**Background**

A maker of machining lines needs a twin-arm overhead gantry loader. It runs above three machine tools, takes out the finished part with one arm and puts in the blank with the other, so that the floor in front stays free.

**Goals**

- Load per arm, gripper included: 150 kg, within a 600 mm circle round the wrist axis and 300 mm long, with its centre of mass up to 200 mm off that axis.
- Each arm travels 13 m along the line and 450 mm across it, and lowers its wrist axis to 1.8 m above the floor.
- Speeds: 2 m/s along, 0.5 m/s across, 1 m/s up and down, 100°/s at the wrist.
- Repeatability at the gripper: ±0.5 mm.
- Coolant drips and chips are caught overhead.
- Staff can service the whole length on foot, on a way 600 mm wide with a 1.1 m guard on its outer side.
- An emergency stop brings every axis to rest within 1 s. No arm drops when power fails.

**Constraints**

- Loading points: 1,480, 6,220 and 10,960 mm from the first support, 860 mm in front of the row of supports. Machines are 2.3 m high.
- Supports may stand only in 700 mm strips centred at 0, 4,100, 8,600 and 12,600 mm, on the existing slab. Whole machine: 8 t at most.
- Room: 18.5 x 3.2 x 6.5 m high. Nothing brought in may exceed 7 m or 2 t.
- Grippers have a 160 mm spigot, six M10 screws and a 10 mm dowel on a 180 mm circle, two air lines and a signal lead.
- Supply: 380 V three-phase, 19 kW; air at 6 bar.
- Twelve a year, each to order. Works cost: EUR 120,000.
- The maker is a general machine builder with turning, milling, grinding, sheet metal, sawing, welding and painting. Foundries, moulders, gear cutters, heat treaters, large portal mills and drive suppliers are within reach.

The designer's answer:

**1. What hangs in front of the track**

I estimate 320 kg for the carriage, and per arm 165 kg for its cross ram with lift drive, 145 kg for the arm and 35 kg for the wrist. With two loads, 1,310 kg travels.

The worst case has both arms fully out. The moment about the front rail is 2 x (150 x 1.24 + 180 x 0.92 + 165 x 0.44) - 320 x 0.2 = 784 kg m, or 7.7 kN m. This overhang shapes the frame more than the weight does.

**2. Two beams instead of one**

A single 300 mm tube would put the rails about 250 mm apart, and the moment would lift the rear one with 31 kN. Two 200 x 200 x 10 tubes, 470 mm between centres, carry rails 500 mm apart. The rear rail then pulls up with 15 kN and the front one takes 28 kN. At rest, the four size 35 blocks on the front rail take about 7 kN each, or up to 9.5 kN when only one arm is out, with its load off the wrist axis and the other arm empty, against 49.5 kN rated. Full braking adds about 4 kN sideways. The gap between the tubes takes the cable chain and the shock absorbers.

Between its saddles the front tube spans 4.0 m. Under 28 kN it sags 1 mm with fixed ends and 4 mm with hinged ones; the bolted joints lie in between. At the far end, with the load 1.1 m past the last saddle, the figures are 1.5 and 7 mm.

**3. Feet that reach under the load**

The travelling mass has its centre 0.85 m ahead of the columns. A plain column would pull on its anchors. Each 300 x 300 x 8 column therefore gets a foot beam with a second foot plate 1.33 m ahead, and a brace. The standing load stays between the feet, so it presses on the existing slab and does not pull on it.

**4. A straight track from raw steel**

The 7 m limit splits the beams into three sections that meet over columns. Portal-milled seats would be costly and could still step at the joints. Instead, flat bars are welded on and left raw. A 2 to 6 mm bed of filled epoxy is cast on them against a ground master, on site and across the joints. Rails and racks lie against shoulders in it. Rams and arms get the same beds. Only the short block seats on the carriage and ram heads, and the arms' wrist seats, are ground.

**5. One-piece arms**

A telescopic arm needs a second set of rails and a transfer belt. The 6.5 m room makes that unnecessary: a single arm of two 80 x 80 x 5 tubes reaches 5.77 m at its highest, chain loop included.

Each arm hangs on a ram that slides past two carriage posts, 300 mm apart on its left side. Fully out, the front post carries (150 x 1.49 + 180 x 1.17 + 165 x 0.68) x 9.81 / 0.3 = 18 kN on two size 30 blocks, rated 38.7 kN each. Arm and load also hang to one side of the rails, which adds at most 0.73 / 0.18 = 4 kN to a block, and full braking along the line adds about 5 kN. At rest, the arm's own blocks, 395 mm apart, take only (150 x 0.4 + 180 x 0.1) x 9.81 / 0.395 = 1.9 kN a pair.

**6. Racks, and what each motor must do**

A toothed belt strained by only 1 mm/m gives 15 mm over this travel. Helical racks do not add up stretch, and lengths can be butted. The large pinion moves 200 mm a turn.

| Axis | Needs | Has |
|---|---|---|
| Travel | 1,310 kg to move | 5 kW, 5:1: 2,350 N rated; 7,000 N peak gives 5.3 m/s² |
| Lift | 330 kg x 9.81 = 3,240 N | 5 kW, 10:1: 4,550 N rated |
| Cross | 495 kg to move | 1 kW, 12:1: 1,690 N, or 3.4 m/s² |
| Wrist | 150 x 9.81 x 0.2 = 294 N m | 1 kW, 150:1: 430 N m |

At peak, the travel gearbox sees 7,000 x 0.0318 = 223 N m and is rated 260 continuous. The lift gearbox sees 286 N m against 368 for acceleration.

A 25:1 gearbox alone would give the wrist about 75 N m. A 22/132-tooth spur pair adds 6:1 and sets the motor aside, so air and signal pass through the hollow flange. A crossed roller bearing carries the load, which comes to 1.47 + 2 x 0.35 / 0.148 = 6.2 kN with its tilting moment, against 76.8 kN static.

The lift brake holds 32 x 10 / 0.0318 = 10 kN, three times the loaded arm, so I leave out a counterbalance.

**7. Running past the end**

At 2.5 m/s the carriage brings 0.5 x 1,310 x 2.5² = 4.1 kJ. Rubber buffers alone would stop it too hard. A hydraulic absorber between the beams works over 95 mm before the buffers touch, with about 45 kN. That leaves 14.72 m of working travel.

**8. Tray, hatches and walkway**

Folded 2 mm pans hang from the front beam. Each loading point has a 750 mm square opening, 75 mm clear of the load on either side. An air cylinder slides its aluminium lid. The walkway stands on outriggers behind the rear beam. The rams sweep low across it, so the stop circuit has a socket for its gate switch.

In steel, walkway, toe boards and guard posts would weigh 830 kg and take the machine to 8.2 t; aluminium saves 480 kg. The 5 mm deck bends 3 / (5/3)³ = 0.65 times as much as 3 mm of steel would. Under 1.5 kN a stringer sags 5 mm between its outriggers, and 300 N on each metre of guard bends a post by 15 mm. The guard's panels end 200 mm above the deck, so a 100 mm toe board along the outer edge and both ends keeps tools from sliding off there.

**9. The cabinet rides along**

With a floor cabinet, the cables of seven motors would flex through the long chain. With the drives on the carriage, only mains, bus, earth and air do. The chain's 112 mm radius is eight times the 14 mm mains cable. Chains of 63 and 75 mm radius serve rams and arms.

**Making twelve a year**

- Frame, carriage, rams and arms: sawn tube and bar with laser-cut plate, welded and painted. This volume pays for no patterns or moulds. The walkway is made likewise, in aluminium.
- Pans, lift covers and cabinet: laser-cut and folded.
- Drive sleeves, cross brackets and wrist housings: milled, with the wrist housing's three seats cut in one set-up.
- Wrist gears: turned and hobbed, with hardened teeth.
- Bought: rails, racks, gearboxes, motors, bearings, seals, absorbers, cylinders, chains, electrics, mesh.

**Assembly and service**

1. Anchor the floor plates; level the columns on M16 studs.
2. Shim the column heads and lift on the beam sections; weld on the hatch guides; bolt, splice and dowel the beams.
3. Fit trough, walkway, tray and hatches.
4. Fit the absorbers, cast the beds, screw down rails and racks.
5. Set the carriage with its drives on the blocks; add the stops.
6. Lower in each ram, bring its arm to the head from the front and screw it on from behind, then add the wrist.
7. Fit cabinet, chains and cables; test brakes and stops.

Travel and lift drives come out from the motor's side. Their sleeves swing about a dowel to set backlash. A lock pin holds a raised arm during a motor change.

**Check against the brief**

- Load: met in drives and guides by the workings above. Its 600 mm circle fits, as the arms stand 730 mm apart. Stiffness at the gripper: to be tested.
- Along the line: met, 14.72 m against 13 m. Wrist axis down to 1.59 m against 1.8 m: met.
- Across: met above the tray, 500 mm. Met below it too, once the load is through: after 450 mm the arm's front stands 670 + 450 + 40 = 1,160 mm from the supports' centre line, and the opening ends at 860 + 375 = 1,235 mm. The controller must let the arm rise only after it has drawn back to where it came down; this lock is still to be programmed.
- Speeds: met, 2.5, 0.555 and 1.25 m/s against 2, 0.5 and 1, and 120°/s against 100.
- Repeatability: to be tested. The beams sag, so each position must be taught under load, and for each state of the other arm: its 150 kg alone put 150 x (1 + 1.24 / 0.5) x 9.81 = 5.1 kN on the front rail, or 0.2 to 0.7 mm of sag there, and more at the gripper, as the carriage tilts.
- Drips: met. With an arm fully out, the load reaches 1,637 mm in front of the supports' centre line. A tray that ended at 1,378 mm would be 259 mm short, so this one ends at 1,678 mm. Lengthwise the load reaches from -1,400 to 14,650 mm, the tray from -1,520 to 14,750 mm.
- Service way: 600 mm at the post feet, guard 1,270 mm high against 1,100 mm: met once the site adds its ladder and the guard an opening for it. Missed beside the carriage while the rams are drawn back, as they leave under 300 mm. The loader must bring its own gate, in place of an end panel, locked until both rams rest fully out, short of the deck. It must always open from inside, and by key if a ram is stuck.
- Stop: 2.5 / 5.3 = 0.47 s for travel, 1.25 x 330 / (9,000 - 3,240) = 0.07 s for a lift, 0.555 x 495 / 3,400 = 0.08 s across and 2.1 x 150 x 0.3² / (800 - 294) = 0.06 s at the wrist; to be tested. Brakes hold the arms, 10 kN against 3.2 kN, but this stays open until each lift has the clamp asked for below.
- Machine height: met, 2,655 mm clear against 2,300 mm. Loading points: met along the line, within 3 mm. Across, missed for a full-length load, whose middle can only come down 985 to 1,085 mm in front of the supports. Question to the buyer: may these stand 175 mm farther back? Support strips: met, 600 mm plates in 700 mm. Existing slab: not shown; its bearing under the feet, and the anchors' pull when an absorber pushes with 45 kN 3.2 m up, must be worked out from the buyer's data.
- Room: met, 16.8 x 2.8 x 5.8 m in 18.5 x 3.2 x 6.5 m. Largest section: met, 6.2 m and just over 1 t against 7 m and 2 t.
- Mass: 7.67 t by the volume of its pieces: to be weighed. The changes still asked for here add some 450 kg as I estimate, most of it in the tray, and take it over, to 8.12 t. 6 mm walls for columns and foot beams would save 17 kg/m x 17 m = 290 kg, if stiff enough.
- Supply: to be tested. The motors come to 3 x 5 + 4 x 1 = 19 kW, which leaves nothing for losses and controls if all run at full power. At peak force the two lifts alone take 2 x 9 kN x 1.25 m/s = 22.5 kW, so the controller must cap what all drives draw together at 18 kW, and serve the lifts first, which isn't programmed yet. The 24 V supplies take up to 0.65 kW more. Air: met, at 6 bar a cylinder pulls its 5.8 kg lid with 415 N. Gripper face: met, 160 mm bore, six M10 threads and a 10 mm dowel hole on 180 mm, two air ports and a signal socket.
- Cost: not costed; it must be, against EUR 120,000, before release. Cast beds, stock sections and the absence of tooling serve it.

These weak spots remain: the tray will not stop a dropped load, and has open ends and no drain, so each bay must be emptied by hand; the track side has no rail or toe board, and a 65 mm gap beside the beam; the ladder is left to the site, and the gate is missing; each arm hangs on a single brake; blocks and cross racks are greased by hand.

Some could hurt someone. Tray, hangers and lids must be sized to catch 150 kg falling 0.49 + 0.2 = 0.69 m, from its highest centre of mass to the pans, or 1 kJ, and the tray's ends closed. Each of its 14 bays needs a drain of its own, as the hangers' arms lie across the floor and dam it. Heavier lids must slide more slowly, as 5.8 kg at 0.8 m/s already bring 1.9 J to cylinder cushions made for 2.2 J. The track side needs lift-out rails with a toe board, which hold the stop circuit open while they stand. Each lift needs a spring-closed rail clamp that holds the loaded arm alone.

None of this is in the model yet. Catch tray, gate, rails, clamps, weight, cost, the proof of the slab and the buyer's word on the supports hold up its release.

design.py (build123d, millimetres) builds the pieces and their assembly, and ends with product, the parts list, where each made piece names the folder of its shop programs. Its other words: bodies: what moves as one, the first standing still; joins: how the copies of a body hold; joints: a tree, each at 0 in the pose drawn; stops: copies that meet at the end of a range; couples: gears, screws, belts and cables; followers: pushed along until they touch; cables: drawn only; order: each copy with the way it comes from, and how far; show: about six seconds of the product at work; stands: false if it is held, hung or bolted down; mounted: what a wall, door or bench holds; carries: the load of its use; yearly: how many are made in a year; spec: the ratings, loads, sizes and flows of such a product; drives: what moves each axis; tools: tool points with their payload. Part 1 of 5:

FILE: design.py
"""Twin-arm overhead gantry loader: one travel axis, and a cross axis, a lift and a wrist for each arm."""

import math
from collections import defaultdict, namedtuple
from types import SimpleNamespace as Sizes

from build123d import *


# Tubes are (width, height, wall); their corner radius is twice the wall.
PLATE = 20
GRIND = 0.5  # ground off the seats of blocks and wrist once their weldment is stress-relieved and straightened
GROUND_PLATE = PLATE - GRIND
# Beams, rams and arms outgrow the mill, so their seat bars stay raw, straightened to 2 mm either way. A ground master is levelled over them,
# and a bed of moulding compound, 2 to 6 thick, copies its faces and the datum shoulders for rails and racks
SEAT_BAR, BED, SHOULDER = 15, 4, 4
SEAT = SEAT_BAR + BED
SHEET, BEND_R = 2, 2
EDGE_BREAK = 0.3  # on the cut edges that hands meet
CAP_T, THIN_CAP_T = 10, 3
VENT = 5  # lets the air out of closed tubes while they are welded
CLEAR = {3: 3.2, 5: 5.5, 6: 6.6, 8: 9, 10: 11, 16: 18, 20: 22}
COARSE = {5: 6, 6: 7, 8: 10, 10: 12}  # where weldments are screwed to each other
PITCH = {3: 0.5, 5: 0.8, 6: 1, 8: 1.25, 10: 1.5, 12: 1, 16: 2, 20: 2.5}  # M12 x 1 is the sensors' thread
SINK = {6: 11, 8: 14, 10: 18}
WASHERS = {"Washer": (8.4, 16, 1.6), "Foot washer": (17, 30, 3), "Thick washer": (10.5, 25, 4)}  # ISO 7089, and the last DIN 7349
LEAD_IN = 0.5
COUNTERSINK = 11.2  # ISO 10642 M5
DOWEL = (8, 20)  # ISO 2338

# Columns
COLUMN_X = (0, 4100, 8600, 12600)
FEED_X = COLUMN_X[2]
COLUMN, FOOT, BRACE = (300, 300, 8), (300, 300, 8), (200, 200, 6)
COLUMN_HALF = COLUMN[0] / 2
FLOOR_PLATE, ANCHOR_PITCH, ANCHOR_HOLE = 600, 520, 24
FOOT_PLATE, LEVEL_PITCH, LEVEL_GAP = 450, 380, 22
STUD_L, STUD_Z = 85, 5  # screwed into the floor plate and plug-welded from below; two nuts clamp the foot from 7 lower to 10 higher
FOOT_Z = 2 * PLATE + LEVEL_GAP
FOOT_L = 1320
TOE_Y = -FOOT_L - CAP_T
BRACE_LEAN, BRACE_L = 35, 1430  # its lower tip runs out to an edge, as the saw makes one cut at an end
GUSSET_W, GUSSET_H, GUSSET_TIP, GUSSET_T, GUSSET_PITCH = 70, 270, 15, 12, 150
HEAD_Z, HEAD_PLATE, CABLE_HOLE, HEAD_HOLE_Y = 2997, (500, 650), 80, -95
HEAD_BOLT_X, HEAD_BOLT_Y = 200, (-270, -90, 90, 270)
COLUMN_H = HEAD_Z - FOOT_Z
FEED_BOX_AT, FEED_EARTH_AT, FEED_HOLE, FEED_PITCH = (45, 1100), (100, 900), 32, 45  # on the third column's back
FEED_UNITS = {"Feed box": FEED_BOX_AT, "Reset button": (70, 1510), "Field supply": (70, 1680), "Field terminal": (70, 1880), "Dump valve": (70, 2060)}
STOP_BUTTON_AT, LEAD_HOLE, HATCH_LINES_AT, LINES_HOLE = (70, 1400), 14, (0, 1970), 50  # a stop button on each column's back

# Track
BEAM, BEAM_Y, BEAM_Z = (200, 200, 10), 235, 3145
BEAM_TOP, BEAM_FACE, BEAM_GAP = BEAM_Z + BEAM[1] / 2, BEAM_Y + BEAM[0] / 2, 2 * BEAM_Y - BEAM[0]
BEAM_CUTS = (-1510, *COLUMN_X[1:], 14780)  # the far section is two tubes butt-welded, as the saw takes 6 m
SADDLE, SADDLE_X = (200, HEAD_PLATE[1], 25), 150
SADDLE_SHIM = 3  # a pack of 0 to 6, made up until the seat bars lie level across each joint
SPLICE = (600, 160, 12)
SPLICE_HOLES = [(x, z) for x in range(-250, 251, 100) for z in (-55, 0, 55)]
SPLICE_DOWELS = [(x, 0) for x in (-200, -100, 100, 200)]  # their holes are placed from the threads in the seat bars
TIE, TIE_L, TIE_PITCH, TIE_TOP = (80, 40, 5), 400, 1570, BEAM_Z - BEAM[1] / 2  # under the beams, one at each joint of the trough
TIE_X = [-1200 + TIE_PITCH * k for k in range(11)]
TROUGH_X = [x + TIE_PITCH / 2 for x in TIE_X[:-1]]
TROUGH_W, TROUGH_H, TROUGH_FOOT, TROUGH_SCREWS = 65, 80, (35, 110, 5), 90  # 3 wider inside than the chain, and deeper than its two runs
TROUGH_Z, TROUGH_FEET = TIE_TOP + TROUGH_FOOT[2], TIE_PITCH - TIE[0] / 2
GLIDE, GLIDE_SCREWS = (780, 15, 15), 400  # beyond the fixed end these bars carry the chain's upper run, over the feed cables
TRACK_START, TRACK_L, TRAVEL_RAIL_L, RAIL_Y = -1400, 16000, 4000, 250
SECTIONS, SEAT_CUTS = ("Near", "Middle", "Far"), (TRACK_START, *COLUMN_X[1:3], TRACK_START + TRACK_L)
FRONT_SEAT_W, REAR_SEAT_W, REAR_SEAT_Y, TRAVEL_RACK_Y = 50, 120, 215, 180
TRAVEL = (-100, 14820)

# Profile rails and their blocks
RAIL_PITCH, RAIL_SINK = 80, 12
GUIDE_35 = Sizes(w=34, h=29, waist=25, top=48, gap=7.5, flange=(100, 18), body=68, long=112, steel=80, holes=(62, 82), thread=10, deep=18)
GUIDE_30 = Sizes(w=28, h=26, waist=20.5, top=45, gap=6, flange=(60, 10), body=60, long=97, steel=70, holes=(40, 40), thread=8, deep=10)

# Drives: the large size serves travel and lifts, the small one cross axes and wrists
PRESSURE_ANGLE, BACKLASH, PINION_TEETH, FELT_TEETH = 20, 0.1, 20, 14
LARGE = Sizes(
    name="Large", module=3, tooth=10, rack=29, rack_l=2000, rack_hole=9, rack_thread=8, rack_sink=9,
    body=120, body_l=110, adapter_l=45, pilot=90, window=80, circle=108, thread=8, deep=16, screw="Cap screw M8x16", screw_seat=6.5,
    collar=40, shoulder=6.5, shaft=32, hub=50, pinion_l=40, face=29,
    key=(10, 8, 36), key_deep=5, hub_deep=3.3, end_thread=10, washer=(42, 5), end_screw="Cap screw M10x20",
    motor=130, motor_l=280, flange=12, motor_pilot=110, motor_circle=145, motor_shaft=(24, 55), motor_screw="Cap screw M8x25", plug=(32, 32), cable=15,
)
SMALL = Sizes(
    name="Small", module=2, tooth=20 / 3, rack=24, rack_l=640, rack_hole=8, rack_thread=6, rack_sink=7,
    body=80, body_l=65, adapter_l=30, pilot=60, window=50, circle=70, thread=6, deep=10, screw="Cap screw M6x16", screw_seat=9,
    collar=26, shoulder=4.5, shaft=20, hub=36, pinion_l=35.5, face=20,
    key=(6, 6, 28), key_deep=3.5, hub_deep=2.8, end_thread=6, washer=(28, 4), end_screw="Button screw M6x16",
    motor=80, motor_l=150, flange=8, motor_pilot=70, motor_circle=90, motor_shaft=(19, 35), motor_screw="Cap screw M6x20", plug=(24, 24), cable=12,
)
RACK_PITCH, PILOT_H, PILOT_SEAT, PLAY = 125, 4, 5, 0.05
ANGLE_BOX, ANGLE_Z = 122, -105  # bevel stage of the lift gearbox
GEARBOXES = {"Travel": (LARGE, 5), "Lift": (LARGE, 10), "Cross": (SMALL, 12), "Wrist": (SMALL, 25)}  # size and ratio
DRIVE_FLANGE, DRIVE_CORNER, DRIVE_HOLES, DRIVE_SHIFT_HOLE, DRIVE_DOWEL = (180, 140, 14), 40, (150, 80), 14, (-80, 0)
SLEEVE, SLEEVE_BORE, SLEEVE_FLOOR, DRIVE_WINDOW, FELT_WINDOW = 132, 122, 15, 138, 56
FELT_BORE, FELT_AXLE_L, FELT_HEAD, OIL_TUBE = 10, 30, (16, 7), 4
OIL_PORT = (FELT_HEAD[0] / 2, 0, FELT_AXLE_L + FELT_HEAD[1] / 2)
FELT_X = (PINION_TEETH + FELT_TEETH) * LARGE.tooth / 2 / math.pi

# Stops, sensors, chains
STOP, STOP_W, STOP_HOLE_X, STOP_PITCH = (100, 75, 10), 70, 25, 44
STOP_RIB_H, STRIKER = 55, (50, 35, 25)
BUFFER, BUFFER_Z, BUFFER_STUD = 50, 77, 20
ABSORBER = Sizes(body=64, body_l=280, long=450, stroke=150, lead=95, rod=20, piston=(40, 30), head=(40, 15), flange=(90, 90, 16), holes=70)
ABSORBER_Y, ABSORBER_Z, ABUTMENT, HORN, HORN_X = -80, 3175, (BEAM_GAP, 160, 25), (200, 40, 160), -750
FLAG, SENSOR_L, SENSOR_GAP = (12, 30, 40), 70, 2  # a flag marks each end of a working stroke
CHAIN_END, CHAIN_WALL, CHAIN_EAR, CHAIN_PITCH = (80, 58, 35), 4, (82, 5), 70
TRAVEL_CHAIN_X, CHAIN_FLOOR_PITCH = TIE_X[5] - CHAIN_END[0] / 2, 30  # the fixed end
CHAIN_FLOOR_X, CARRIAGE_CHAIN_X, TRAVEL_LOOP_X = -20, -900, -1020
CROSS_BEND, LIFT_BEND = 63, 75  # the chains' radii; the travel chain's is 112, and each is 7.5 times its thickest cable or more
VALVE, VALVE_COIL, VALVE_PITCH = (40, 70, 35), (28, 28, 12), 50

# Walkway and fence. The rams sweep over it, so the gate of the site's ladder has a switch in the stop circuit.
Deck = namedtuple("Deck", "length posts outriggers corner")
DECKS = {
    "First": Deck(1765, (-820, 0, 820), (-415, 415), -820),
    "Middle": Deck(2265, (-1070, 0, 1070), (-800, 800), None),
    "Last": Deck(1345, (-610, 610), (-450, 150), 610),
}
DECK_X = [("First", -635), *(("Middle", 1385 + 2270 * k) for k in range(6)), ("Last", 14545)]
FENCE_Y, RETURN_L = 1050, 600
STRINGER, SLIM_STRINGER, STRINGER_Z = (100, 60, 4), (40, 60, 4), 3225
OUTRIGGER, OUTRIGGER_L, ACCESS_HOLE, PAD_T, PAD_PITCH = (60, 80, 5), 765, 16, 12, 70
OUTRIGGER_TOP = STRINGER_Z - PAD_T
DECK_W, DECK_T = 700, 5
TOE_BOARD, TOE_BOARD_H = (3, 140), 100  # thickness and width, and how far it stands above the deck
DECK_RIB, RIB_PITCH, RIB_INSET = (5, 40), 320, 12  # under the sheet, from stringer to stringer
DECK_Z = STRINGER_Z + STRINGER[1]
POST, POST_H, POST_FOOT, POST_BOLTS = (50, 50, 3), 1245, (100, 100, 10), (68, 68)
POST_Z = DECK_Z + DECK_T + PAD_T + POST_FOOT[2]
RIVET_NUT = Sizes(hole=9, head=13, head_t=1.5, neck=7.2, collar=12, behind=11.2, thread_l=6.5)  # M6, as set
FRAME_BAR, PANEL_H, PANEL_Z, PANEL_SCREWS = (25, 25, 1.5), 1070, 4025, 670
POST_PITCH = {**{name: deck.posts[1] - deck.posts[0] for name, deck in DECKS.items()}, "Return": RETURN_L}
PANEL_W = {name: round(pitch - POST[0] - 2 * RIVET_NUT.head_t) for name, pitch in POST_PITCH.items()}
MESH_PITCH, MESH_WIRE, MESH_INSET = 40, 3, 15

# Catch tray and hatches. The tray takes drips and chips, not a dropped payload: its joints are filled with sealant, and each bay is emptied by hand, as the hangers' arms dam its floor.
BAY, SHORT_BAY, END_LAP, PAN_GAP = 1185, 1065, 25, 1
HANGER_X = [-1495, *(-295 + BAY * k for k in range(10)), *(11555 + SHORT_BAY * k for k in range(4))]
HATCH_BAYS = (2, 6, 10)
TRAY_Y, TRAY_Z, TRAY_W, TRAY_BACK, TRAY_FRONT = SHEET - BEAM_FACE, 2680, 1345, 342, 165
HANGER, UPRIGHT, HANGER_LIFT = (50, 50, 3), (50, 12), 8
HANGER_H = STRINGER_Z - TRAY_Z - HANGER_LIFT
TRAY_ARM_L = TRAY_W - 2 * SHEET - HANGER[1] - UPRIGHT[1]
TAB, TAB_Y, RIM_SCREW_X, RIM_SCREW_Z = (60, 80, 15), -55, 12, 130
TAB_X = (HANGER[0] + TAB[0]) / 2
HATCH, HATCH_Y, HATCH_STROKE = 800, -860, 800
HATCH_Z = TRAY_Z + SHEET + HANGER[1]
GUIDE, GUIDE_L, GUIDE_SPAN = (25, 25, 2), 2 * BAY + HANGER[0], 880
LID, LID_LIP = (830, 822), 25  # aluminium: 5.8 kg move, and bring 1.9 J to the cylinder's cushions
RUNNER, RUNNER_X, RUNNER_Y, RUNNER_PITCH, RUNNER_HOLE_Y = (60, 50, 20), (-350, 0, 350), 411.5, 30, 400
LID_Z = GUIDE[2] + RUNNER[2]
CYLINDER_BAR, ROD_Z, HATCH_VALVE_AT = (60, 60, 6), 60, (34, 200)
ROD_BRACKET, ROD_BRACKET_L, ROD_SET, ROD_NUT_H, CRADLE = (50, 50, 5), 400, 8, 5, (80, 70, 10)
CYLINDER = Sizes(bore=32, barrel=44, cap=47, cap_l=28, long=94 + HATCH_STROKE, holes=32.5, collar=30, collar_l=18, rod=12, neck=26, thread_l=22)  # ISO 15552

# Carriage
CARRIAGE, CARRIAGE_X = (1040, 2 * BEAM_FACE), -770
CARRIAGE_Z = BEAM_TOP + SEAT + GUIDE_35.top
CARRIAGE_TOP = CARRIAGE_Z + GROUND_PLATE
CARRIAGE_BELLY, CARRIAGE_LANE = CARRIAGE_Z - GRIND, 185
TRAVEL_BLOCKS = [(-1160 + 280 * k, y) for k in range(4) for y in (-RAIL_Y, RAIL_Y)]
TRAVEL_DATUMS = [(x, y - (GUIDE_35.flange[0] + DOWEL[0]) / 2) for x, y in (TRAVEL_BLOCKS[1], TRAVEL_BLOCKS[-1])]  # the outer rear blocks lie against dowels
TRAVEL_DRIVE_X, TRAVEL_SENSOR_AT = -860, (-1020, -300)
CABLE_HOLE_X, LUBRICATOR_AT, AIR_UNIT_AT, CARRIAGE_EARTH_AT = -665, (-730, 255), (-620, -135), (-560, 60)
ARM_X, ARM_Y, ARM_OUT = (-1100, -370), -670, (0, 320)
STAND, STAND_Y, SHORT_TOP, TALL_TOP = 60, (-305, -5), 3650, 3815
STAND_D, POCKET_ROOM = 65, 2
LEG, LEG_X, LEG_Y, TOP_BAR, SILL_H, FRONT_SILL = (60, 60, 4), -760, (STAND_Y[0] + STAND, STAND_Y[1] - STAND), (60, 40, 4), 30, (220, 20, 40)
SHORT_H, TALL_H = round(SHORT_TOP - CARRIAGE_TOP), round(TALL_TOP - CARRIAGE_TOP)
BEARER_L, BEARER_HOLES = 360, (-290, -70)
CHAIN_ARM, CHAIN_ARM_L, CHAIN_ARM_HOLES, CHAIN_ARM_GAUGE = (50, 50, 5), 220, (15, 45), 30

# Ram: x and y count from the middle of its arm
CHORD, CHORD_L, CHORD_Z, STRUT = (100, 100, 6), 1250, (3400, 3580), (70, 120, 6)
STRUT_H = CHORD_Z[1] - CHORD_Z[0] - CHORD[1]
ARM_TUBE, ARM_TUBE_X = (80, 80, 5), 85
ARM_BACK = ARM_TUBE[1] / 2
HEAD_Y = ARM_BACK + SEAT + GUIDE_30.top
RAM_Y = HEAD_Y + GROUND_PLATE
STRUT_Y = (220, 1300)
STAND_FACE = -CHORD[0] / 2 - SEAT - GUIDE_30.top
STAND_BACK = STAND_FACE + SHOULDER - STAND_D
TOP_BAR_L = ARM_X[1] + STAND_BACK - LEG_X + LEG[0] / 2
CROSS = (-5, 505)
CROSS_RAIL_L, CROSS_RAIL_Y, CROSS_SEAT = 960, 765, (1130, 75)
CROSS_DRIVE_Y, CROSS_RACK_Z, RACK_SEAT_W, RACK_SEAT_SET = sum(STAND_Y) / 2, 3566, 25, 4
CROSS_FACE = CHORD[0] / 2 + SEAT + 1 + SMALL.shoulder + SMALL.pinion_l
SHIM = 2  # slides out from under the cross bracket's foot, and is ground to set the backlash
BRACKET_FOOT, BRACKET_FOOT_PITCH, BRACKET_DOWEL_PITCH, BRACKET_SINK = (25, 180, 20), 115, 160, 9
BRACKET_W, BRACKET_T, BRACKET_TOP, BRACKET_CORNER, BRACKET_HOLES, BRACKET_TAP, CROSS_SENSOR_Y = 90, 15, 50, 10, (-30, 0, 30), 16, -32
RAM_CHAIN_Y, RAM_LOOP_Y, GUTTER, GUTTER_L, GUTTER_Y = 430, 1280, (70, 35, 3), 820, 905
LIFT_PLATE, LIFT_PLATE_Z, LIFT_BLOCK_Z, LIFT_DRIVE_Z, LIFT_SENSOR_AT = (376, 570), 3615, (3430, 3825), 3725, (-62, 3490)
OIL_HOLE, OIL_HOLE_X = 7, -43  # beside the lift sensor
LIFT_LANE = (55, 140)
# A ball lock pin through the head's bush and the web holds the raised arm while its motor is changed; it is kept locked in a bush on the carriage
PARK_HOLE, PARK_BUSH, PARK_AT, STOW_AT = 16.5, (35, 80), (-10, 3865), (-700, 120)
PARK_PIN = Sizes(d=16, grip=100, tip=14.5, ball=6, over=19, shoulder=(22, 3), handle=(50, 23, 20), button=(12, 5.5))
COVER_T, COVER_D, COVER_TOP, COVER_NOTCH, COVER_SCREW_Z = 1.5, 245, 80, (170, 35), (-240, 0, 240)
MAST, MAST_H, MAST_LAP, MAST_CHAIN_Z = (12, 90), 800, 150, 100  # guides the lift chain behind the arm

# Arm
ARM_Z, ARM_TOP = 3040, 5650
ARM_L = ARM_TOP - ARM_Z - THIN_CAP_T
ARM_GAP = 2 * ARM_TUBE_X - ARM_TUBE[0]
WEB_T, WEB_Y, WEB_Z, CROWN_H = 5, 27, 3300, 80
WEB_HOLE, WEB_HOLE_PITCH, WEB_HOLE_Z = 10, 35, 4100
WEB_L = ARM_TOP - CROWN_H - WEB_Z
LIFT = (-1600, 20)
LIFT_RAIL_X, LIFT_RAIL_L, LIFT_RAIL_Z, LIFT_RACK_X, LIFT_RACK_Z = 100, 2160, 4420, 67, 4500
LEFT_SEAT, RIGHT_SEAT, RIGHT_SEAT_AT, LIFT_STOP_X = (2170, 40), (2450, 70), (84, 4405), 80
LIFT_STOP_Z = (LIFT_PLATE_Z - LIFT_PLATE[1] / 2 - LIFT[1] - BUFFER, LIFT_PLATE_Z + LIFT_PLATE[1] / 2 - LIFT[0] + BUFFER)
ARM_CABLE_Z, GROMMET_LIP, ARM_VALVE_Z = (3140, 5540), 3, 3260
CHAIN_LUG = (8, 175, 70)
EYE = Sizes(thread_l=30, collar=40, collar_h=14, outer=72, inner=40, high=71)  # DIN 580 M20

# Wrist: z counts forward from the seat plate
WRIST_Z, WRIST_SEAT, WRIST_SEAT_T, WRIST_BOLTS, WRIST_SINK = 3170, 250, SEAT_BAR - GRIND, 216, 7
WRIST_SQUARE, WRIST_CORNER, WRIST_ROUND, WRIST_BLEND = 264, 24, 290, 12
NOSE_W, NOSE_L, NOSE_CORNER = 130, 212, 15
HOUSING_T, WRIST_COVER_T, WRIST_COVER_TAP, SEAL_BOSS = 64, 10, 14, (250, 18)
WHEEL_TEETH, WRIST_TEETH = 132, 22
WRIST_CENTRES = SMALL.module * (WHEEL_TEETH + WRIST_TEETH) / 2
BEARING = Sizes(bore=90, outer=210, wide=25, race=147.5, roller=7, count=12, inner_circle=112, outer_circle=187, sink=8.6)
BEARING_Z, BEARING_SEAT, BEARING_RELIEF = 15, 210.15, (165, 2)  # the seat centres the ring within the gears' backlash, and its screws hold it
GEAR_FLOOR, TAIL_SEAL_Z = BEARING_Z + BEARING.wide, BEARING_Z - BEARING_RELIEF[1]
WHEEL_ROOM, PINION_ROOM, GEARBOX_ROOM, GEARBOX_Z, WASHER_ROOM = 272, 84, 82, 22, (36, 6.5)
WHEEL_HUB, WHEEL_RECESS, WHEEL_WEB = (136, 2), 204, 10
CUP, CUP_BORE, CUP_H, CUP_FLOOR, CUP_SPIGOT = 200, 160, 62, 14, (89.97, 20)
TOOL_CIRCLE, TOOL_HOLES, TOOL_DEEP, TOOL_DOWEL = 180, 6, 16, 10
SEAL, SEAL_SHOULDER = (200, 230, 15), 206  # DIN 3760
TAIL_SEAL, TAIL_L, TAIL_BORE, TAIL_ROOM = (50, 72, 8), 48, 36, 60  # the cup's hollow tail leads air and signals through the grease room; DIN 3760
COUPLING = Sizes(flange=64, flange_t=6, holes=50, ports=18, port=12, port_h=8)
GREASE_PLUG = (25, -WRIST_CENTRES)
WRIST_COVER_SCREWS = [(s * x, y) for s in (-1, 1) for x, y in ((122, 86), (122, -86), (50, -197))]
DOWEL_DEEP, COVER_DOWELS, SEAT_DOWELS = 12, [(-86, 121), (86, 121)], [(-80, -112), (80, -112)]
DOWEL_SLOT = 9  # the first dowel places the cover; the second only keeps it from turning, in an H7 slot that points at the first

# Cabinet
CABINET, CABINET_AT, CABINET_LIP, DOOR_LIP = (880, 310, 510), (-900, -180), 26, 15
CABINET_Z = CARRIAGE_TOP + TALL_H + SILL_H
DOOR_SCREWS = [(x, z) for x in (-390, 0, 390) for z in (16, CABINET[2] - 16)]
BEARER_X = (ARM_X[0] + STAND_BACK + STAND / 2, LEG_X)
CABINET_BOLTS = [(x - CABINET_AT[0], y - CABINET_AT[1]) for x in BEARER_X for y in BEARER_HOLES]
WINDOW, WINDOW_AT = (165, 155), (-10, 125)
TOWER_AT, TOWER_D, TOWER_H, TOWER_TIER, TOWER_FOOT, TOWER_PITCH = (335, 25), 45, 335, 55, (76, 5), 60
ENTRY, ENTRY_AT, ENTRY_SLOT, ENTRY_PITCH = (240, 70, 10), (290, 90), (200, 50), 222
LIFT_CORES = ("U", "V", "W", "PE")
ARM_CABLES = [
    {f"wrist {n}": 8, f"wrist {n} signal": 8, f"lift {n} signal": 8, f"valve {n}": 8, **{f"lift {n} {core}": 6 for core in LIFT_CORES}, f"lift {n} home": 5, f"cross {n} home": 5}
    for n in (1, 2)
]
CARRIAGE_CABLES = {"cross 1": 12, "travel home": 5, "travel": 15, "mains": 14, "bus": 12, "feed earth": 6, "lubricator": 5, "earth": 6, "cross 2": 12}
ENTRY_ROWS, ENTRY_GRID = (ARM_CABLES[0], CARRIAGE_CABLES, ARM_CABLES[1]), (19, 16)
ENTRY_CABLES = {name: d for cables in ENTRY_ROWS for name, d in cables.items()}
ENTRY_HOLES = {name: (ENTRY_GRID[0] * (k - (len(cables) - 1) / 2), ENTRY_GRID[1] * j) for j, cables in enumerate(ENTRY_ROWS, -1) for k, name in enumerate(cables)}
RESISTOR_AT, DOOR_BUTTON_AT = (60, 0), (-100, 400)
MOUNT, MOUNT_X, MOUNT_BOLTS, BOSS = (780, 450, 5), 40, (750, 420), (20, 20)
SHELL_EARTH_AT, DOOR_EARTH_AT, LUG = (415, 20), (410, 70), Sizes(palm=12.5, palm_t=2, hole=8.4, long=27, tube=6.8, barrel=9)
EAR, EAR_T = 16, 3
CLINCH_BODY, CLINCH_HOLE, CLINCH_SHANK = (8.7, 2), 6.4, 0.9
Unit = namedtuple("Unit", "w h d places")
UNITS = {
    "Large servo drive": Unit(90, 250, 200, [(320 - 100 * k, -60) for k in range(3)]),
    "Small servo drive": Unit(55, 170, 150, [(35 - 65 * k, -30) for k in range(4)]),
    "Mains filter": Unit(60, 220, 90, [(-235, -50)]),
    "Power supply": Unit(60, 110, 120, [(-315, -60)]),
    "Circuit breaker": Unit(55, 90, 80, [(-320, 150)]),
    "Contactor": Unit(45, 85, 95, [(-262, 150), (-212, 150)]),
    "Branch breaker": Unit(55, 90, 80, [(-155, 150)]),
    "Control breaker": Unit(55, 90, 80, [(-95, 150)]),
    "Safety relay": Unit(45, 100, 115, [(-33, 150)]),
    "Bus terminal": Unit(120, 100, 70, [(62, 150)]),
    "Earth bar": Unit(20, 120, 20, [(-375, -60)]),
    "Filter fan": Unit(190, 180, 70, []),
    "Braking resistor": Unit(150, 440, 90, []),
    "Feed box": Unit(160, 240, 80, []),
    "Stop button": Unit(68, 68, 55, []),
    "Reset button": Unit(68, 68, 55, []),
    "Field supply": Unit(100, 140, 55, []),
    "Field terminal": Unit(60, 130, 30, []),
    "Dump valve": Unit(60, 100, 60, []),
    "Lubricator": Unit(100, 100, 70, []),
    "Air unit": Unit(50, 80, 90, []),
}
BOARD, BOARD_AT, BOARD_HOLES, STANDOFF_H = (224, 90, 1.6), (245, 150), (214, 80), 10
BOARD_INLET_X, BOARD_PLUG_H, BOARD_PLUGS = -100, 11, [(22 * k - 86, -29) for k in range(9)]
GUARD_PLUGS = BOARD_PLUGS[5::2]  # the second relay of each lift's brake
BRAKE_PLUGS = [plug for plug in BOARD_PLUGS if plug not in GUARD_PLUGS]
GROMMETS = {  # hole and wall
    "Grommet": (LINES_HOLE, ARM_TUBE[2]), "Large grommet": (CABLE_HOLE, PLATE),
    "Column grommet": (LINES_HOLE, COLUMN[2]), "Trough grommet": (LINES_HOLE, SHEET),
}
AMPLIFIERS = {
    **{axis: ("Large servo drive", k) for k, axis in enumerate(("lift 1", "lift 2", "travel"))},
    **{axis: ("Small servo drive", k) for k, axis in enumerate(("wrist 1", "wrist 2", "cross 1", "cross 2"))},
}

UP, DOWN, LEFT, RIGHT, FRONT, BACK = (Vector(v) for v in ((0, 0, 1), (0, 0, -1), (-1, 0, 0), (1, 0, 0), (0, -1, 0), (0, 1, 0)))
STANDING = (Align.CENTER, Align.CENTER, Align.MIN)
HANGING = (Align.CENTER, Align.CENTER, Align.MAX)


# ---- Patterns, sections and holes


def on(point, z=UP, x=None):
    """A place at the point, with its z (and x) along the given ways."""
    return Plane(origin=point, x_dir=x, z_dir=z).location


def row(length, pitch):
    """Even places about 0, half a pitch or more from each end."""
    count = int(length // pitch)
    return [pitch * (k - (count - 1) / 2) for k in range(count)]


def corners(dx, dy=None, about=(0, 0)):
    return [(about[0] + a * dx / 2, about[1] + b * (dy or dx) / 2) for a in (-1, 1) for b in (-1, 1)]


def pair(pitch):
    return (-pitch / 2, pitch / 2)


def polar(radius, degrees):
    return (radius * math.cos(math.radians(degrees)), radius * math.sin(math.radians(degrees)))


def circle(diameter, count, start=0):
    return [polar(diameter / 2, start + 360 * k / count) for k in range(count)]


def ears(name, about=(0, 0)):
    """The two screw holes of a panel unit."""
    return [(about[0], about[1] + y) for y in pair(UNITS[name].h + EAR)]


def level(points, z):
    return [(x, y, z) for x, y in points]


def pitch_radius(size, teeth=PINION_TEETH):
    return teeth * size.tooth / 2 / math.pi


def helix_slope(size):
    """Tangent of the helix angle, 19.53 degrees, which makes the pitch along the rack a round number."""
    return math.tan(math.acos(math.pi * size.module / size.tooth))


def teeth_middle(size):
    """From a gearbox's mounting face to the middle of its pinion's teeth."""
    return size.shoulder + size.pinion_l - size.face / 2


def pinion_reach(size):
    """From a rack's back to the axis of its pinion."""
    return size.rack - size.module + pitch_radius(size)


TRAVEL_STOP_X = [CARRIAGE_X + end + x for end, x in zip(TRAVEL, pair(CARRIAGE[0] + 2 * BUFFER))]
ABSORBER_X = [HORN_X + end + x for end, x in zip(TRAVEL, pair(HORN[0] + 2 * (ABSORBER.long - ABSORBER.lead)))]
TRAVEL_DRIVE_AT = (TRAVEL_DRIVE_X, TRAVEL_RACK_Y - pinion_reach(LARGE))
LIFT_DRIVE_X = LIFT_RACK_X - pinion_reach(LARGE)
LIFT_DATUMS = [(LIFT_RAIL_X - (GUIDE_30.body + DOWEL[0]) / 2, z - LIFT_PLATE_Z) for z in LIFT_BLOCK_Z]  # the right blocks lie against dowels
CROSS_DRIVE_Z = CROSS_RACK_Z - pinion_reach(SMALL)
BRACKET_DROP = CROSS_DRIVE_Z - CARRIAGE_TOP - SHIM - BRACKET_FOOT[2]
BRACKET_FOOT_AT = (CROSS_FACE - BRACKET_T / 2, CROSS_DRIVE_Y)
CROSS_STOP_Y = (STAND_Y[0] - STAND / 2 - ARM_Y + CROSS[0] - BUFFER, STAND_Y[1] + STAND / 2 - ARM_Y + CROSS[1] + BUFFER)
LIFT_CHAIN_Y, MAST_X, MAST_Z = RAM_Y + MAST[1] / 2, LIFT_PLATE[0] / 2 - PLATE, LIFT_PLATE_Z + LIFT_PLATE[1] / 2
CHAIN_ARM_Y, RAM_TOP = STAND_Y[1] + STAND / 2, CHORD_Z[1] + CHORD[1] / 2
CHAIN_ARM_Z, CHAIN_LUG_X = RAM_TOP + GUTTER[2] + 2 * CROSS_BEND, MAST_X - CHAIN_END[2] - 2 * LIFT_BEND
GLIDE_Z = SHEET + CHAIN_END[2] - GLIDE[2] / 2
GLIDE_HOLES = [x + u for x in pair(TIE_PITCH / 2) for u in pair(GLIDE_SCREWS)]
CHAIN_FLOOR_HOLES = [(CHAIN_FLOOR_X, y) for y in pair(CHAIN_FLOOR_PITCH)]
FIXED_END_HOLES = [((TIE_PITCH - CHAIN_END[0]) / 2 + x, y) for x, y in CHAIN_FLOOR_HOLES]
RUNNER_HOLES = [(x + u, y) for x in RUNNER_X for u in pair(RUNNER_PITCH) for y in pair(2 * RUNNER_HOLE_Y)]
CROSS_RAIL_SCREWS, LIFT_RAIL_SCREWS = ([(u, 0) for u in row(length, RAIL_PITCH)] for length in (CROSS_RAIL_L, LIFT_RAIL_L))
CROSS_RACK_SCREWS = [(u, SMALL.rack_hole - RACK_SEAT_SET) for u in row(SMALL.rack_l, RACK_PITCH)]


def drill(diameter, points, depth, way=DOWN):
    """Holes in the part being built, from each point along the way."""
    with Locations(*[on(point, -way) for point in points]):
        Cylinder(diameter / 2, depth, align=HANGING, mode=Mode.SUBTRACT)


def tap_blind(thread, points, depth, way=DOWN):
    """Blind threads; the tap drill goes three pitches further."""
    drill(thread, points, depth, way)
    drill(round(thread - PITCH[thread], 1), points, depth + 3 * PITCH[thread], way)


def countersink(diameter, points, way=DOWN):
    """Breaks the open mouths of holes."""
    for point in points:
        lead_in(diameter, point, way)


def sink_lanes(face, lanes, depth):
    """Seats in a face of the part being built; a lane is its limits along the face's x, and along its y."""
    for along, across in lanes:
        with Locations(face * Pos(sum(along) / 2, sum(across) / 2)):
            Box(along[1] - along[0], across[1] - across[0], depth, align=HANGING, mode=Mode.SUBTRACT)


def break_edges(piece, depth):
    """Chamfers outline and openings, but not round holes, on both sides of a sheet that thick, or at both ends of a section that long."""
    walls = [face for face in piece.faces() if any(round(edge.length, 3) == depth for edge in face.edges())]
    chamfer([edge for face in walls for edge in face.edges() if not edge.is_closed and round(edge.length, 3) != depth], EDGE_BREAK)


def tube_section(w, h, wall, plane=Plane.XY):
    with BuildSketch(plane) as section:
        RectangleRounded(w, h, 2 * wall)
        RectangleRounded(w - 2 * wall, h - 2 * wall, wall, mode=Mode.SUBTRACT)
    return section.sketch


def outline(points, plane=Plane.XY):
    with BuildSketch(plane) as section:
        with BuildLine():
            Polyline(*points, close=True)
        make_face()
    return section.sketch


def angle_section(w, h, wall, plane):
    return outline([(0, 0), (w, 0), (w, wall), (wall, wall), (wall, h), (0, h)], plane)


def channel_section(w, h, wall, plane):
    half = [(w / 2, 0), (w / 2, h), (w / 2 - wall, h), (w / 2 - wall, wall)]
    return outline(half + [(-u, v) for u, v in half[::-1]], plane)


def folded_section(points, plane, thickness=SHEET):
    """Folded sheet whose outside runs through the points, turning left at each."""
    with BuildSketch(plane) as section:
        with BuildLine():
            Polyline(*points)
            offset(amount=thickness, side=Side.LEFT)
        make_face()
        for point in points[1:-1]:
            for radius in (BEND_R + thickness, BEND_R):
                fillet(section.vertices().sort_by_distance(point)[0], radius)
    return section.sketch


def gear_section(teeth, radius, module, plane=Plane.XY):
    """Involute teeth on that pitch radius, the first on +x; a radius over teeth x module / 2 gives a helical gear's cross section."""
    pressure = math.atan(math.tan(math.radians(PRESSURE_ANGLE)) * 2 * radius / teeth / module)
    base, tip, root = radius * math.cos(pressure), radius + module, radius - 1.25 * module
    start = max(base, root)
    radii = [start + (tip - start) * (k / 4) ** 1.5 for k in range(5)]

    def half(r):
        roll = math.acos(min(1, base / r))
        return math.degrees(math.pi / 2 / teeth - BACKLASH / 2 / radius + math.tan(pressure) - pressure - math.tan(roll) + roll)

    with BuildLine() as tooth:
        for side in (-1, 1):
            Spline(*[polar(r, side * half(r)) for r in radii])
            if root < base:
                Line(polar(root, side * half(base)), polar(base, side * half(base)))
        Line(polar(tip, -half(tip)), polar(tip, half(tip)))
        Line(polar(root, half(start)), polar(root, 360 / teeth - half(start)))
    return plane * Face(Wire([edge.rotate(Axis.Z, 360 * k / teeth) for k in range(teeth) for edge in tooth.edges()]))


def tube(section, length, plane=Plane.XY, holes=(), broken=False):
    """A length of tube from the plane on; holes are (diameter, points, way) through one wall."""
    with BuildPart() as piece:
        extrude(tube_section(*section, plane), amount=length)
        if broken:
            break_edges(piece, length)
        for diameter, points, way in holes:
            drill(diameter, points, section[2], way)
    return piece.part


def plate(length, width, thickness, holes=(), corner=0, broken=False):
    """A plate or flat bar on z = 0; holes are (diameter, places), right through."""
    with BuildPart() as piece:
        with BuildSketch():
            RectangleRounded(length, width, corner) if corner else Rectangle(length, width)
        extrude(amount=thickness)
        if broken:
            break_edges(piece, thickness)
        for diameter, places in holes:
            with Locations(*level(places, thickness)):
                Hole(diameter / 2)
    return piece.part


def seat_bar(length, width, holes):
    """Flat bar with its threads. Drill and tap run on into the tube under it, where the holes are left undrawn."""
    return plate(length, width, SEAT_BAR, holes)


def bed(length, width, lanes, thread, screws):
    """Moulding compound as it sets on a seat bar; the lanes lie between those limits across it, and waxed plugs keep the screws' ways open."""
    top = BED + SHOULDER
    with BuildPart() as layer:
        Box(length, width, top, align=STANDING)
        sink_lanes(Pos(0, 0, top), [(pair(length), across) for across in lanes], SHOULDER)
        drill(CLEAR[thread], level(screws, BED), BED)
    return layer.part


# ---- Columns


def make_floor_plate():
    with BuildPart() as floor:
        add(plate(FLOOR_PLATE, FLOOR_PLATE, PLATE, [(16, corners(LEVEL_PITCH))], corner=10, broken=True))
        with Locations(*level(corners(ANCHOR_PITCH), PLATE)):
            CounterSinkHole(ANCHOR_HOLE / 2, ANCHOR_HOLE / 2 + EDGE_BREAK, counter_sink_angle=90)
    return floor.part


def make_foot_plate():
    return plate(FOOT_PLATE, FOOT_PLATE, PLATE, [(CLEAR[16], corners(LEVEL_PITCH))], corner=10, broken=True)


def column_tube(holes=()):
    """The holes are (diameter, places) in its back, beside those of the stop button."""
    holes = [(5, ears("Stop button", STOP_BUTTON_AT)), (LEAD_HOLE, [STOP_BUTTON_AT]), *holes]
    return tube(COLUMN, COLUMN_H, holes=[(diameter, [(x, COLUMN_HALF, z) for x, z in places], FRONT) for diameter, places in holes])


def make_column():
    return column_tube()


def make_feed_column():
    ways = [(FEED_BOX_AT[0] + FEED_PITCH * k, FEED_BOX_AT[1]) for k in (-1, 0, 1)]
    screws = [hole for name, place in FEED_UNITS.items() for hole in ears(name, place)]
    return column_tube([(FEED_HOLE, ways), (5, screws), (8, [FEED_EARTH_AT]), (LINES_HOLE, [HATCH_LINES_AT])])


def make_foot_beam():
    return tube(FOOT, FOOT_L, Plane.XZ, [(VENT, [(0, -FOOT_L / 2, -FOOT[1] / 2)], UP)], broken=True)


def make_toe_cap():
    return plate(*FOOT[:2], CAP_T, corner=2 * FOOT[2], broken=True)


def make_brace():
    with BuildPart() as brace:
        extrude(tube_section(*BRACE, Plane.XY.offset(-BRACE[1])), amount=BRACE_L + 2 * BRACE[1])
        split(bisect_by=Plane.XY.rotated((BRACE_LEAN, 0, 0)))
        split(bisect_by=Plane.XY.offset(BRACE_L).rotated((BRACE_LEAN - 90, 0, 0)), keep=Keep.BOTTOM)
        drill(VENT, [(0, BRACE[1] / 2, BRACE[1])], BRACE[2], FRONT)
    return brace.part


def make_gusset():
    with BuildPart() as gusset:
        extrude(outline([(0, 0), (GUSSET_W, 0), (GUSSET_W, GUSSET_TIP), (GUSSET_TIP, GUSSET_H), (0, GUSSET_H)]), amount=GUSSET_T / 2, both=True)
        break_edges(gusset, GUSSET_T)
    return gusset.part


def make_head_plate():
    return plate(*HEAD_PLATE, PLATE, [(CLEAR[20], [(x, y) for x in pair(2 * HEAD_BOLT_X) for y in HEAD_BOLT_Y]), (CABLE_HOLE, [(0, 0), (0, HEAD_HOLE_Y)])], corner=10, broken=True)


# ---- Track


def beam_tube(k):
    """Turned over, a front tube is a rear one."""
    start, end = BEAM_CUTS[k : k + 2]

    def splice(places):
        return [(joint + x - start, -BEAM[0] / 2, z) for joint in COLUMN_X[1:3] for x, z in places if start < joint + x < end]

    stops = [(x - start, BEAM_Y - RAIL_Y + y) for x in (TRAVEL_STOP_X[0] - STOP_HOLE_X, TRAVEL_STOP_X[1] + STOP_HOLE_X) for y in pair(STOP_PITCH) if start < x < end]
    holes = [(10, splice(SPLICE_HOLES), BACK), (DOWEL[0], splice(SPLICE_DOWELS), BACK), *((10, level(stops, -way.Z * BEAM[1] / 2), way) for way in (UP, DOWN))]
    return tube(BEAM, end - start, Plane.YZ, [hole for hole in holes if hole[1]])


def make_near_beam():
    return beam_tube(0)


def make_middle_beam():
    return beam_tube(1)


def make_far_beam():
    return beam_tube(2)


def make_tail_beam():
    return beam_tube(3)


def make_beam_cap():
    return plate(*BEAM[:2], CAP_T, corner=2 * BEAM[2], broken=True)


def make_saddle():
    return plate(*SADDLE, [(20, [(HEAD_BOLT_X - SADDLE_X, y) for y in HEAD_BOLT_Y])])


def make_saddle_shim():
    return plate(*SADDLE[:2], SADDLE_SHIM, [(CLEAR[20], [(HEAD_BOLT_X - SADDLE_X, y) for y in HEAD_BOLT_Y])])


def make_tie():
    return tube(TIE, TIE_L, Plane.XZ.offset(-TIE_L / 2), [(5, level(corners(TIE_PITCH - TROUGH_FEET, TROUGH_SCREWS), TIE[1] / 2), DOWN)], broken=True)


def make_abutment():
    """Welded between the beams; its x runs across the track."""
    return plate(*ABUTMENT, [(10, corners(ABSORBER.holes, about=(ABSORBER_Y, ABSORBER_Z - BEAM_Z)))], broken=True)


def make_splice_plate():
    return plate(*SPLICE, [(CLEAR[10], SPLICE_HOLES), (DOWEL[0], SPLICE_DOWELS)], corner=5, broken=True)


def track_screws(length, rear):
    """The screws of rail and rack in that length of track, from the middle of their seat."""
    if not rear:
        return [(x, 0) for x in row(length, RAIL_PITCH)]
    lines = ((RAIL_PITCH, RAIL_Y), (RACK_PITCH, TRAVEL_RACK_Y - LARGE.rack_hole))
    return [(x, y - REAR_SEAT_Y) for pitch, y in lines for x in row(length, pitch)]


def track_seat(k, rear):
    """The seat bar of one beam section; the rear one carries the rack too."""
    start, end = (cut - TRACK_START - TRACK_L / 2 for cut in SEAT_CUTS[k : k + 2])
    taps = [(x - (start + end) / 2, y) for x, y in track_screws(TRACK_L, rear) if start < x < end]
    return seat_bar(end - start, REAR_SEAT_W if rear else FRONT_SEAT_W, [(8, taps)])


def make_front_track_bed():
    """Cast on site, across the joints of the bolted track."""
    return bed(TRAVEL_RAIL_L, FRONT_SEAT_W, [(-FRONT_SEAT_W / 2, GUIDE_35.w / 2)], 8, track_screws(TRAVEL_RAIL_L, rear=False))


def make_rear_track_bed():
    """Rack and rail lie against the two sides of one rib."""
    lanes = [(-REAR_SEAT_W / 2, TRAVEL_RACK_Y - REAR_SEAT_Y), (RAIL_Y - GUIDE_35.w / 2 - REAR_SEAT_Y, REAR_SEAT_W / 2)]
    return bed(TRAVEL_RAIL_L, REAR_SEAT_W, lanes, 8, track_screws(TRAVEL_RAIL_L, rear=True))


def make_near_rail_seat():
    return track_seat(0, rear=False)


def make_middle_rail_seat():
    return track_seat(1, rear=False)


def make_far_rail_seat():
    return track_seat(2, rear=False)


def make_near_rack_seat():
    return track_seat(0, rear=True)


def make_middle_rack_seat():
    return track_seat(1, rear=True)


def make_far_rack_seat():
    return track_seat(2, rear=True)


def trough(feed=False):
    with BuildPart() as channel:
        extrude(channel_section(TROUGH_W, TROUGH_H, SHEET, Plane.YZ), amount=(TIE_PITCH - PAN_GAP) / 2, both=True)
        drill(CLINCH_HOLE, level(FIXED_END_HOLES, SHEET), SHEET)
        drill(COARSE[5], [(x, -TROUGH_W / 2, GLIDE_Z) for x in GLIDE_HOLES], TROUGH_W, BACK)
        if feed:
            drill(LINES_HOLE, [((FEED_X - TIE_X[0]) % TIE_PITCH - TIE_PITCH / 2, 0, SHEET)], SHEET)
    return channel.part


def make_chain_trough():
    return trough()


def make_feed_trough():
    return trough(feed=True)


def make_trough_foot():
    return plate(*TROUGH_FOOT, [(COARSE[5], [(0, y) for y in pair(TROUGH_SCREWS)])])


def make_glide_bar():
    return plate(*GLIDE, [(5, [(x, 0) for x in pair(GLIDE_SCREWS)])])


def make_stop_angle():
    with BuildPart() as stop:
        extrude(angle_section(*STOP, Plane.ZX), amount=STOP_W / 2, both=True)
        break_edges(stop, STOP_W)
        drill(CLEAR[10], [(STOP_HOLE_X, y, STOP[2]) for y in pair(STOP_PITCH)], STOP[2])
        drill(10, [(0, 0, BUFFER_Z)], STOP[2], RIGHT)
    return stop.part


def make_stop_rib():
    long, tip = STOP[1] - STOP[2], STOP[2]
    with BuildPart() as rib:
        extrude(outline([(0, 0), (long, 0), (long, tip), (tip, STOP_RIB_H), (0, STOP_RIB_H)]), amount=STOP[2] / 2, both=True)
        chamfer(rib.edges().filter_by(Plane.XY), EDGE_BREAK)
    return rib.part


def make_home_flag():
    return plate(*FLAG)


# ---- Walkway and fence


def make_outrigger():
    """The deck's screws bear on the upper wall; their heads pass through the lower one."""
    spots = [(0, y + v - BEAM_FACE - OUTRIGGER_L) for y in (FENCE_Y, FENCE_Y - RETURN_L) for v in pair(PAD_PITCH)]
    under, over = (level(spots, z) for z in pair(OUTRIGGER[1]))
    with BuildPart() as outrigger:
        add(tube(OUTRIGGER, OUTRIGGER_L, Plane.XZ, [(COARSE[8], over, DOWN), (ACCESS_HOLE, under, UP)], broken=True))
        countersink(ACCESS_HOLE, under, UP)
    return outrigger.part


def make_deck_pad():
    return plate(OUTRIGGER[0], STRINGER[0], PAD_T, [(8, [(0, y) for y in pair(PAD_PITCH)])], broken=True)


def make_post_pad():
    return plate(*POST_FOOT[:2], PAD_T, [(8, corners(*POST_BOLTS))], corner=5)


def stringer(deck, section=STRINGER):
    return tube(section, deck.length, Plane.YZ.offset(-deck.length / 2), broken=True)


def make_first_stringer():
    return stringer(DECKS["First"])


def make_middle_stringer():
    return stringer(DECKS["Middle"])


def make_last_stringer():
    return stringer(DECKS["Last"])


def make_slim_stringer():
    return stringer(DECKS["Middle"], SLIM_STRINGER)


def deck_rib(front):
    """Fits between that front stringer and the rear one."""
    return plate(DECK_RIB[0], RETURN_L - (front[0] + STRINGER[0]) / 2, DECK_RIB[1])


def make_deck_rib():
    return deck_rib(SLIM_STRINGER)


def make_short_deck_rib():
    return deck_rib(STRINGER)


def post_spots(deck):
    return [(x, RETURN_L / 2) for x in deck.posts] + ([(deck.corner, -RETURN_L / 2)] if deck.corner else [])


def deck_plate(deck):
    return plate(deck.length, DECK_W, DECK_T, corner=3, broken=True)


def make_first_deck():
    return deck_plate(DECKS["First"])


def make_middle_deck():
    return deck_plate(DECKS["Middle"])


def make_last_deck():
    return deck_plate(DECKS["Last"])


def toe_board(length):
    return plate(length, TOE_BOARD[1], TOE_BOARD[0], broken=True)


def make_first_toe_board():
    return toe_board(DECKS["First"].length)


def make_middle_toe_board():
    return toe_board(DECKS["Middle"].length)


def make_last_toe_board():
    return toe_board(DECKS["Last"].length)


def make_end_toe_board():
    """Covers the end of the long board too."""
    return toe_board(DECK_W + TOE_BOARD[0])


def fence_post(ways):
    return tube(POST, POST_H, holes=[(RIVET_NUT.hole, [UP * (PANEL_Z - POST_Z + z) - way * (POST[0] / 2) for z in pair(PANEL_SCREWS)], way) for way in ways])


def make_fence_post():
    return fence_post((LEFT, RIGHT))


def make_corner_post():
    return fence_post((LEFT, BACK))


def make_post_foot():
    return plate(*POST_FOOT, [(COARSE[8], corners(*POST_BOLTS))], corner=5, broken=True)


def make_post_cap():
    return plate(*POST[:2], THIN_CAP_T, corner=2 * POST[2], broken=True)


def frame_bar(length, screws=()):
    """A tube mitred at both ends, with its long side up. Screws bear on that wall; their heads pass through the other."""
    half = FRAME_BAR[1] / 2
    with BuildPart() as bar:
        extrude(tube_section(*FRAME_BAR, Plane.YZ), amount=length / 2 + half, both=True)
        for end in (-1, 1):
            split(bisect_by=Plane((end * (length / 2 - half), 0, 0), z_dir=(-end, 0, 1)))
        if screws:
            drill(COARSE[6], [(x, 0, half) for x in screws], FRAME_BAR[2])
            drill(12, [(x, 0, -half) for x in screws], FRAME_BAR[2], UP)
    return bar.part


def make_panel_upright():
    return frame_bar(PANEL_H, pair(PANEL_SCREWS))


def make_first_panel_bar():
    return frame_bar(PANEL_W["First"])


def make_middle_panel_bar():
    return frame_bar(PANEL_W["Middle"])


def make_last_panel_bar():
    return frame_bar(PANEL_W["Last"])


def make_return_panel_bar():
    return frame_bar(PANEL_W["Return"])


def wire_mesh(width):
    """Welded wire mesh; both layers of wire are drawn square and in one plane."""
    spans = [size - 2 * MESH_INSET - MESH_WIRE for size in (width, PANEL_H)]
    counts = [round(span / MESH_PITCH) for span in spans]
    steps = [span / count for span, count in zip(spans, counts)]
    opening = Wire.make_rect(steps[0] - MESH_WIRE, steps[1] - MESH_WIRE)
    grid = Face(Wire.make_rect(spans[0] + MESH_WIRE, spans[1] + MESH_WIRE), [place * opening for place in GridLocations(*steps, *counts)])
    with BuildPart() as mesh:
        extrude(grid, amount=MESH_WIRE, dir=UP, clean=False)
    return mesh.part


def make_first_mesh():
    return wire_mesh(PANEL_W["First"])


def make_middle_mesh():
    return wire_mesh(PANEL_W["Middle"])


def make_last_mesh():
    return wire_mesh(PANEL_W["Last"])


def make_return_mesh():
    return wire_mesh(PANEL_W["Return"])


# ---- Catch tray and hatches


def make_tray_hanger():
    return tube(HANGER, HANGER_H, broken=True)


def make_tray_arm():
    return tube(HANGER, TRAY_ARM_L, Plane.XZ, [(VENT, [(0, -TRAY_ARM_L / 2, HANGER[1] / 2)], DOWN)])


def make_tray_upright():
    with BuildPart() as upright:
        Box(*UPRIGHT, TRAY_FRONT - HANGER_LIFT, align=STANDING)
        drill(6, [(x, -UPRIGHT[1] / 2, RIM_SCREW_Z - HANGER_LIFT) for x in pair(2 * RIM_SCREW_X)], UPRIGHT[1], BACK)
    return upright.part


def make_tray_tab():
    return plate(*TAB, [(10, [(0, 0)])])

def tray_pan(bay, lap=0, hatch=False):
    """One bay of the tray, about the middle of its rear bottom edge."""
    section = [(-TRAY_W, TRAY_FRONT), (-TRAY_W, 0), (0, 0), (0, TRAY_BACK)]
    with BuildPart() as pan:
        extrude(folded_section(section, Plane.YZ.offset((PAN_GAP - bay) / 2 - lap)), amount=bay + lap - PAN_GAP, dir=RIGHT)
        drill(COARSE[10], [(x, TAB_Y, SHEET) for x in pair(bay - 2 * TAB_X)], SHEET)
        drill(COARSE[6], [(x, -TRAY_W, RIM_SCREW_Z) for x in pair(bay - 2 * RIM_SCREW_X)], SHEET, BACK)
        if hatch:
            with BuildSketch(), Locations((0, HATCH_Y - TRAY_Y)):
                RectangleRounded(HATCH - 2 * FRAME_BAR[0], HATCH - 2 * FRAME_BAR[0], 5)
            extrude(amount=SHEET, mode=Mode.SUBTRACT)
        break_edges(pan, SHEET)
    return pan.part


def make_tray_pan():
    return tray_pan(BAY)


def make_end_pan():
    return tray_pan(HANGER_X[1] - HANGER_X[0], lap=END_LAP)


def make_short_pan():
    return tray_pan(SHORT_BAY)


def make_hatch_pan():
    return tray_pan(BAY, hatch=True)


def make_hatch_frame_bar():
    return frame_bar(HATCH)


def make_hatch_guide():
    with BuildPart() as guide:
        extrude(channel_section(*GUIDE, Plane.YZ), amount=GUIDE_L / 2, both=True)
    return guide.part


def make_hatch_lid():
    near, far = pair(LID[0])
    with BuildPart() as lid:
        extrude(folded_section([(near, LID_LIP), (near, 0), (far, 0), (far, LID_LIP)], Plane.XZ), amount=LID[1] / 2, both=True)
        drill(CLEAR[6], level(RUNNER_HOLES, SHEET), SHEET)
        break_edges(lid, SHEET)
    return lid.part


def make_rod_bracket():
    with BuildPart() as bracket:
        extrude(angle_section(*ROD_BRACKET, Plane.ZX), amount=ROD_BRACKET_L / 2, both=True)
        drill(COARSE[10], [(0, 0, ROD_Z - LID_Z - SHEET)], ROD_BRACKET[2], RIGHT)
    return bracket.part


def make_cylinder_cradle():
    """Carries the far half of the barrel."""
    half, gap, floor = CRADLE[0] / 2, CYLINDER.cap / 2 + 0.5, ROD_Z - CYLINDER.barrel / 2
    side = [(half, 0), (half, CRADLE[1]), (gap, CRADLE[1]), (gap, floor)]
    with BuildPart() as cradle:
        extrude(outline(side + [(-u, v) for u, v in side[::-1]]), amount=CRADLE[2] / 2, both=True)
    return cradle.part


def make_hatch_runner():
    return plate(*RUNNER, [(6, [(x, RUNNER_HOLE_Y - RUNNER_Y) for x in pair(RUNNER_PITCH)])])


def make_cylinder_bar():
    z, wall = ROD_Z - GUIDE[0], CYLINDER_BAR[2]
    with BuildPart() as bar:
        extrude(angle_section(*CYLINDER_BAR, Plane.ZX), amount=GUIDE_SPAN / 2, both=True)
        drill(CYLINDER.collar + 0.5, [(0, 0, z)], wall, RIGHT)  # ISO 15552 front face, bore 32
        drill(CLEAR[6], [(0, y, h) for y, h in corners(CYLINDER.holes, about=(0, z))], wall, RIGHT)
        drill(5, [(HATCH_VALVE_AT[0], HATCH_VALVE_AT[1] + y, 0) for y in pair(VALVE_PITCH)], wall, UP)
    return bar.part


# ---- Carriage


def drive_window(centre, way):
    """The way through a carrier plate for a drive sleeve, whose felt pinion lies that way, its four threads and its dowel."""
    place = on((*centre, PLATE), UP, way)
    drill(DRIVE_WINDOW, [spot(place)], PLATE)
    drill(FELT_WINDOW, [spot(place, FELT_X, 0, 0)], PLATE)
    drill(10, [spot(place, u, v, 0) for u, v in corners(*DRIVE_HOLES)], PLATE)
    drill(DOWEL[0], [spot(place, *DRIVE_DOWEL, 0)], PLATE)


def bracket_spots(pitch):
    """The screws or the dowels of both cross brackets' feet."""
    return [(x + BRACKET_FOOT_AT[0], BRACKET_FOOT_AT[1] + y) for x in ARM_X for y in pair(pitch)]
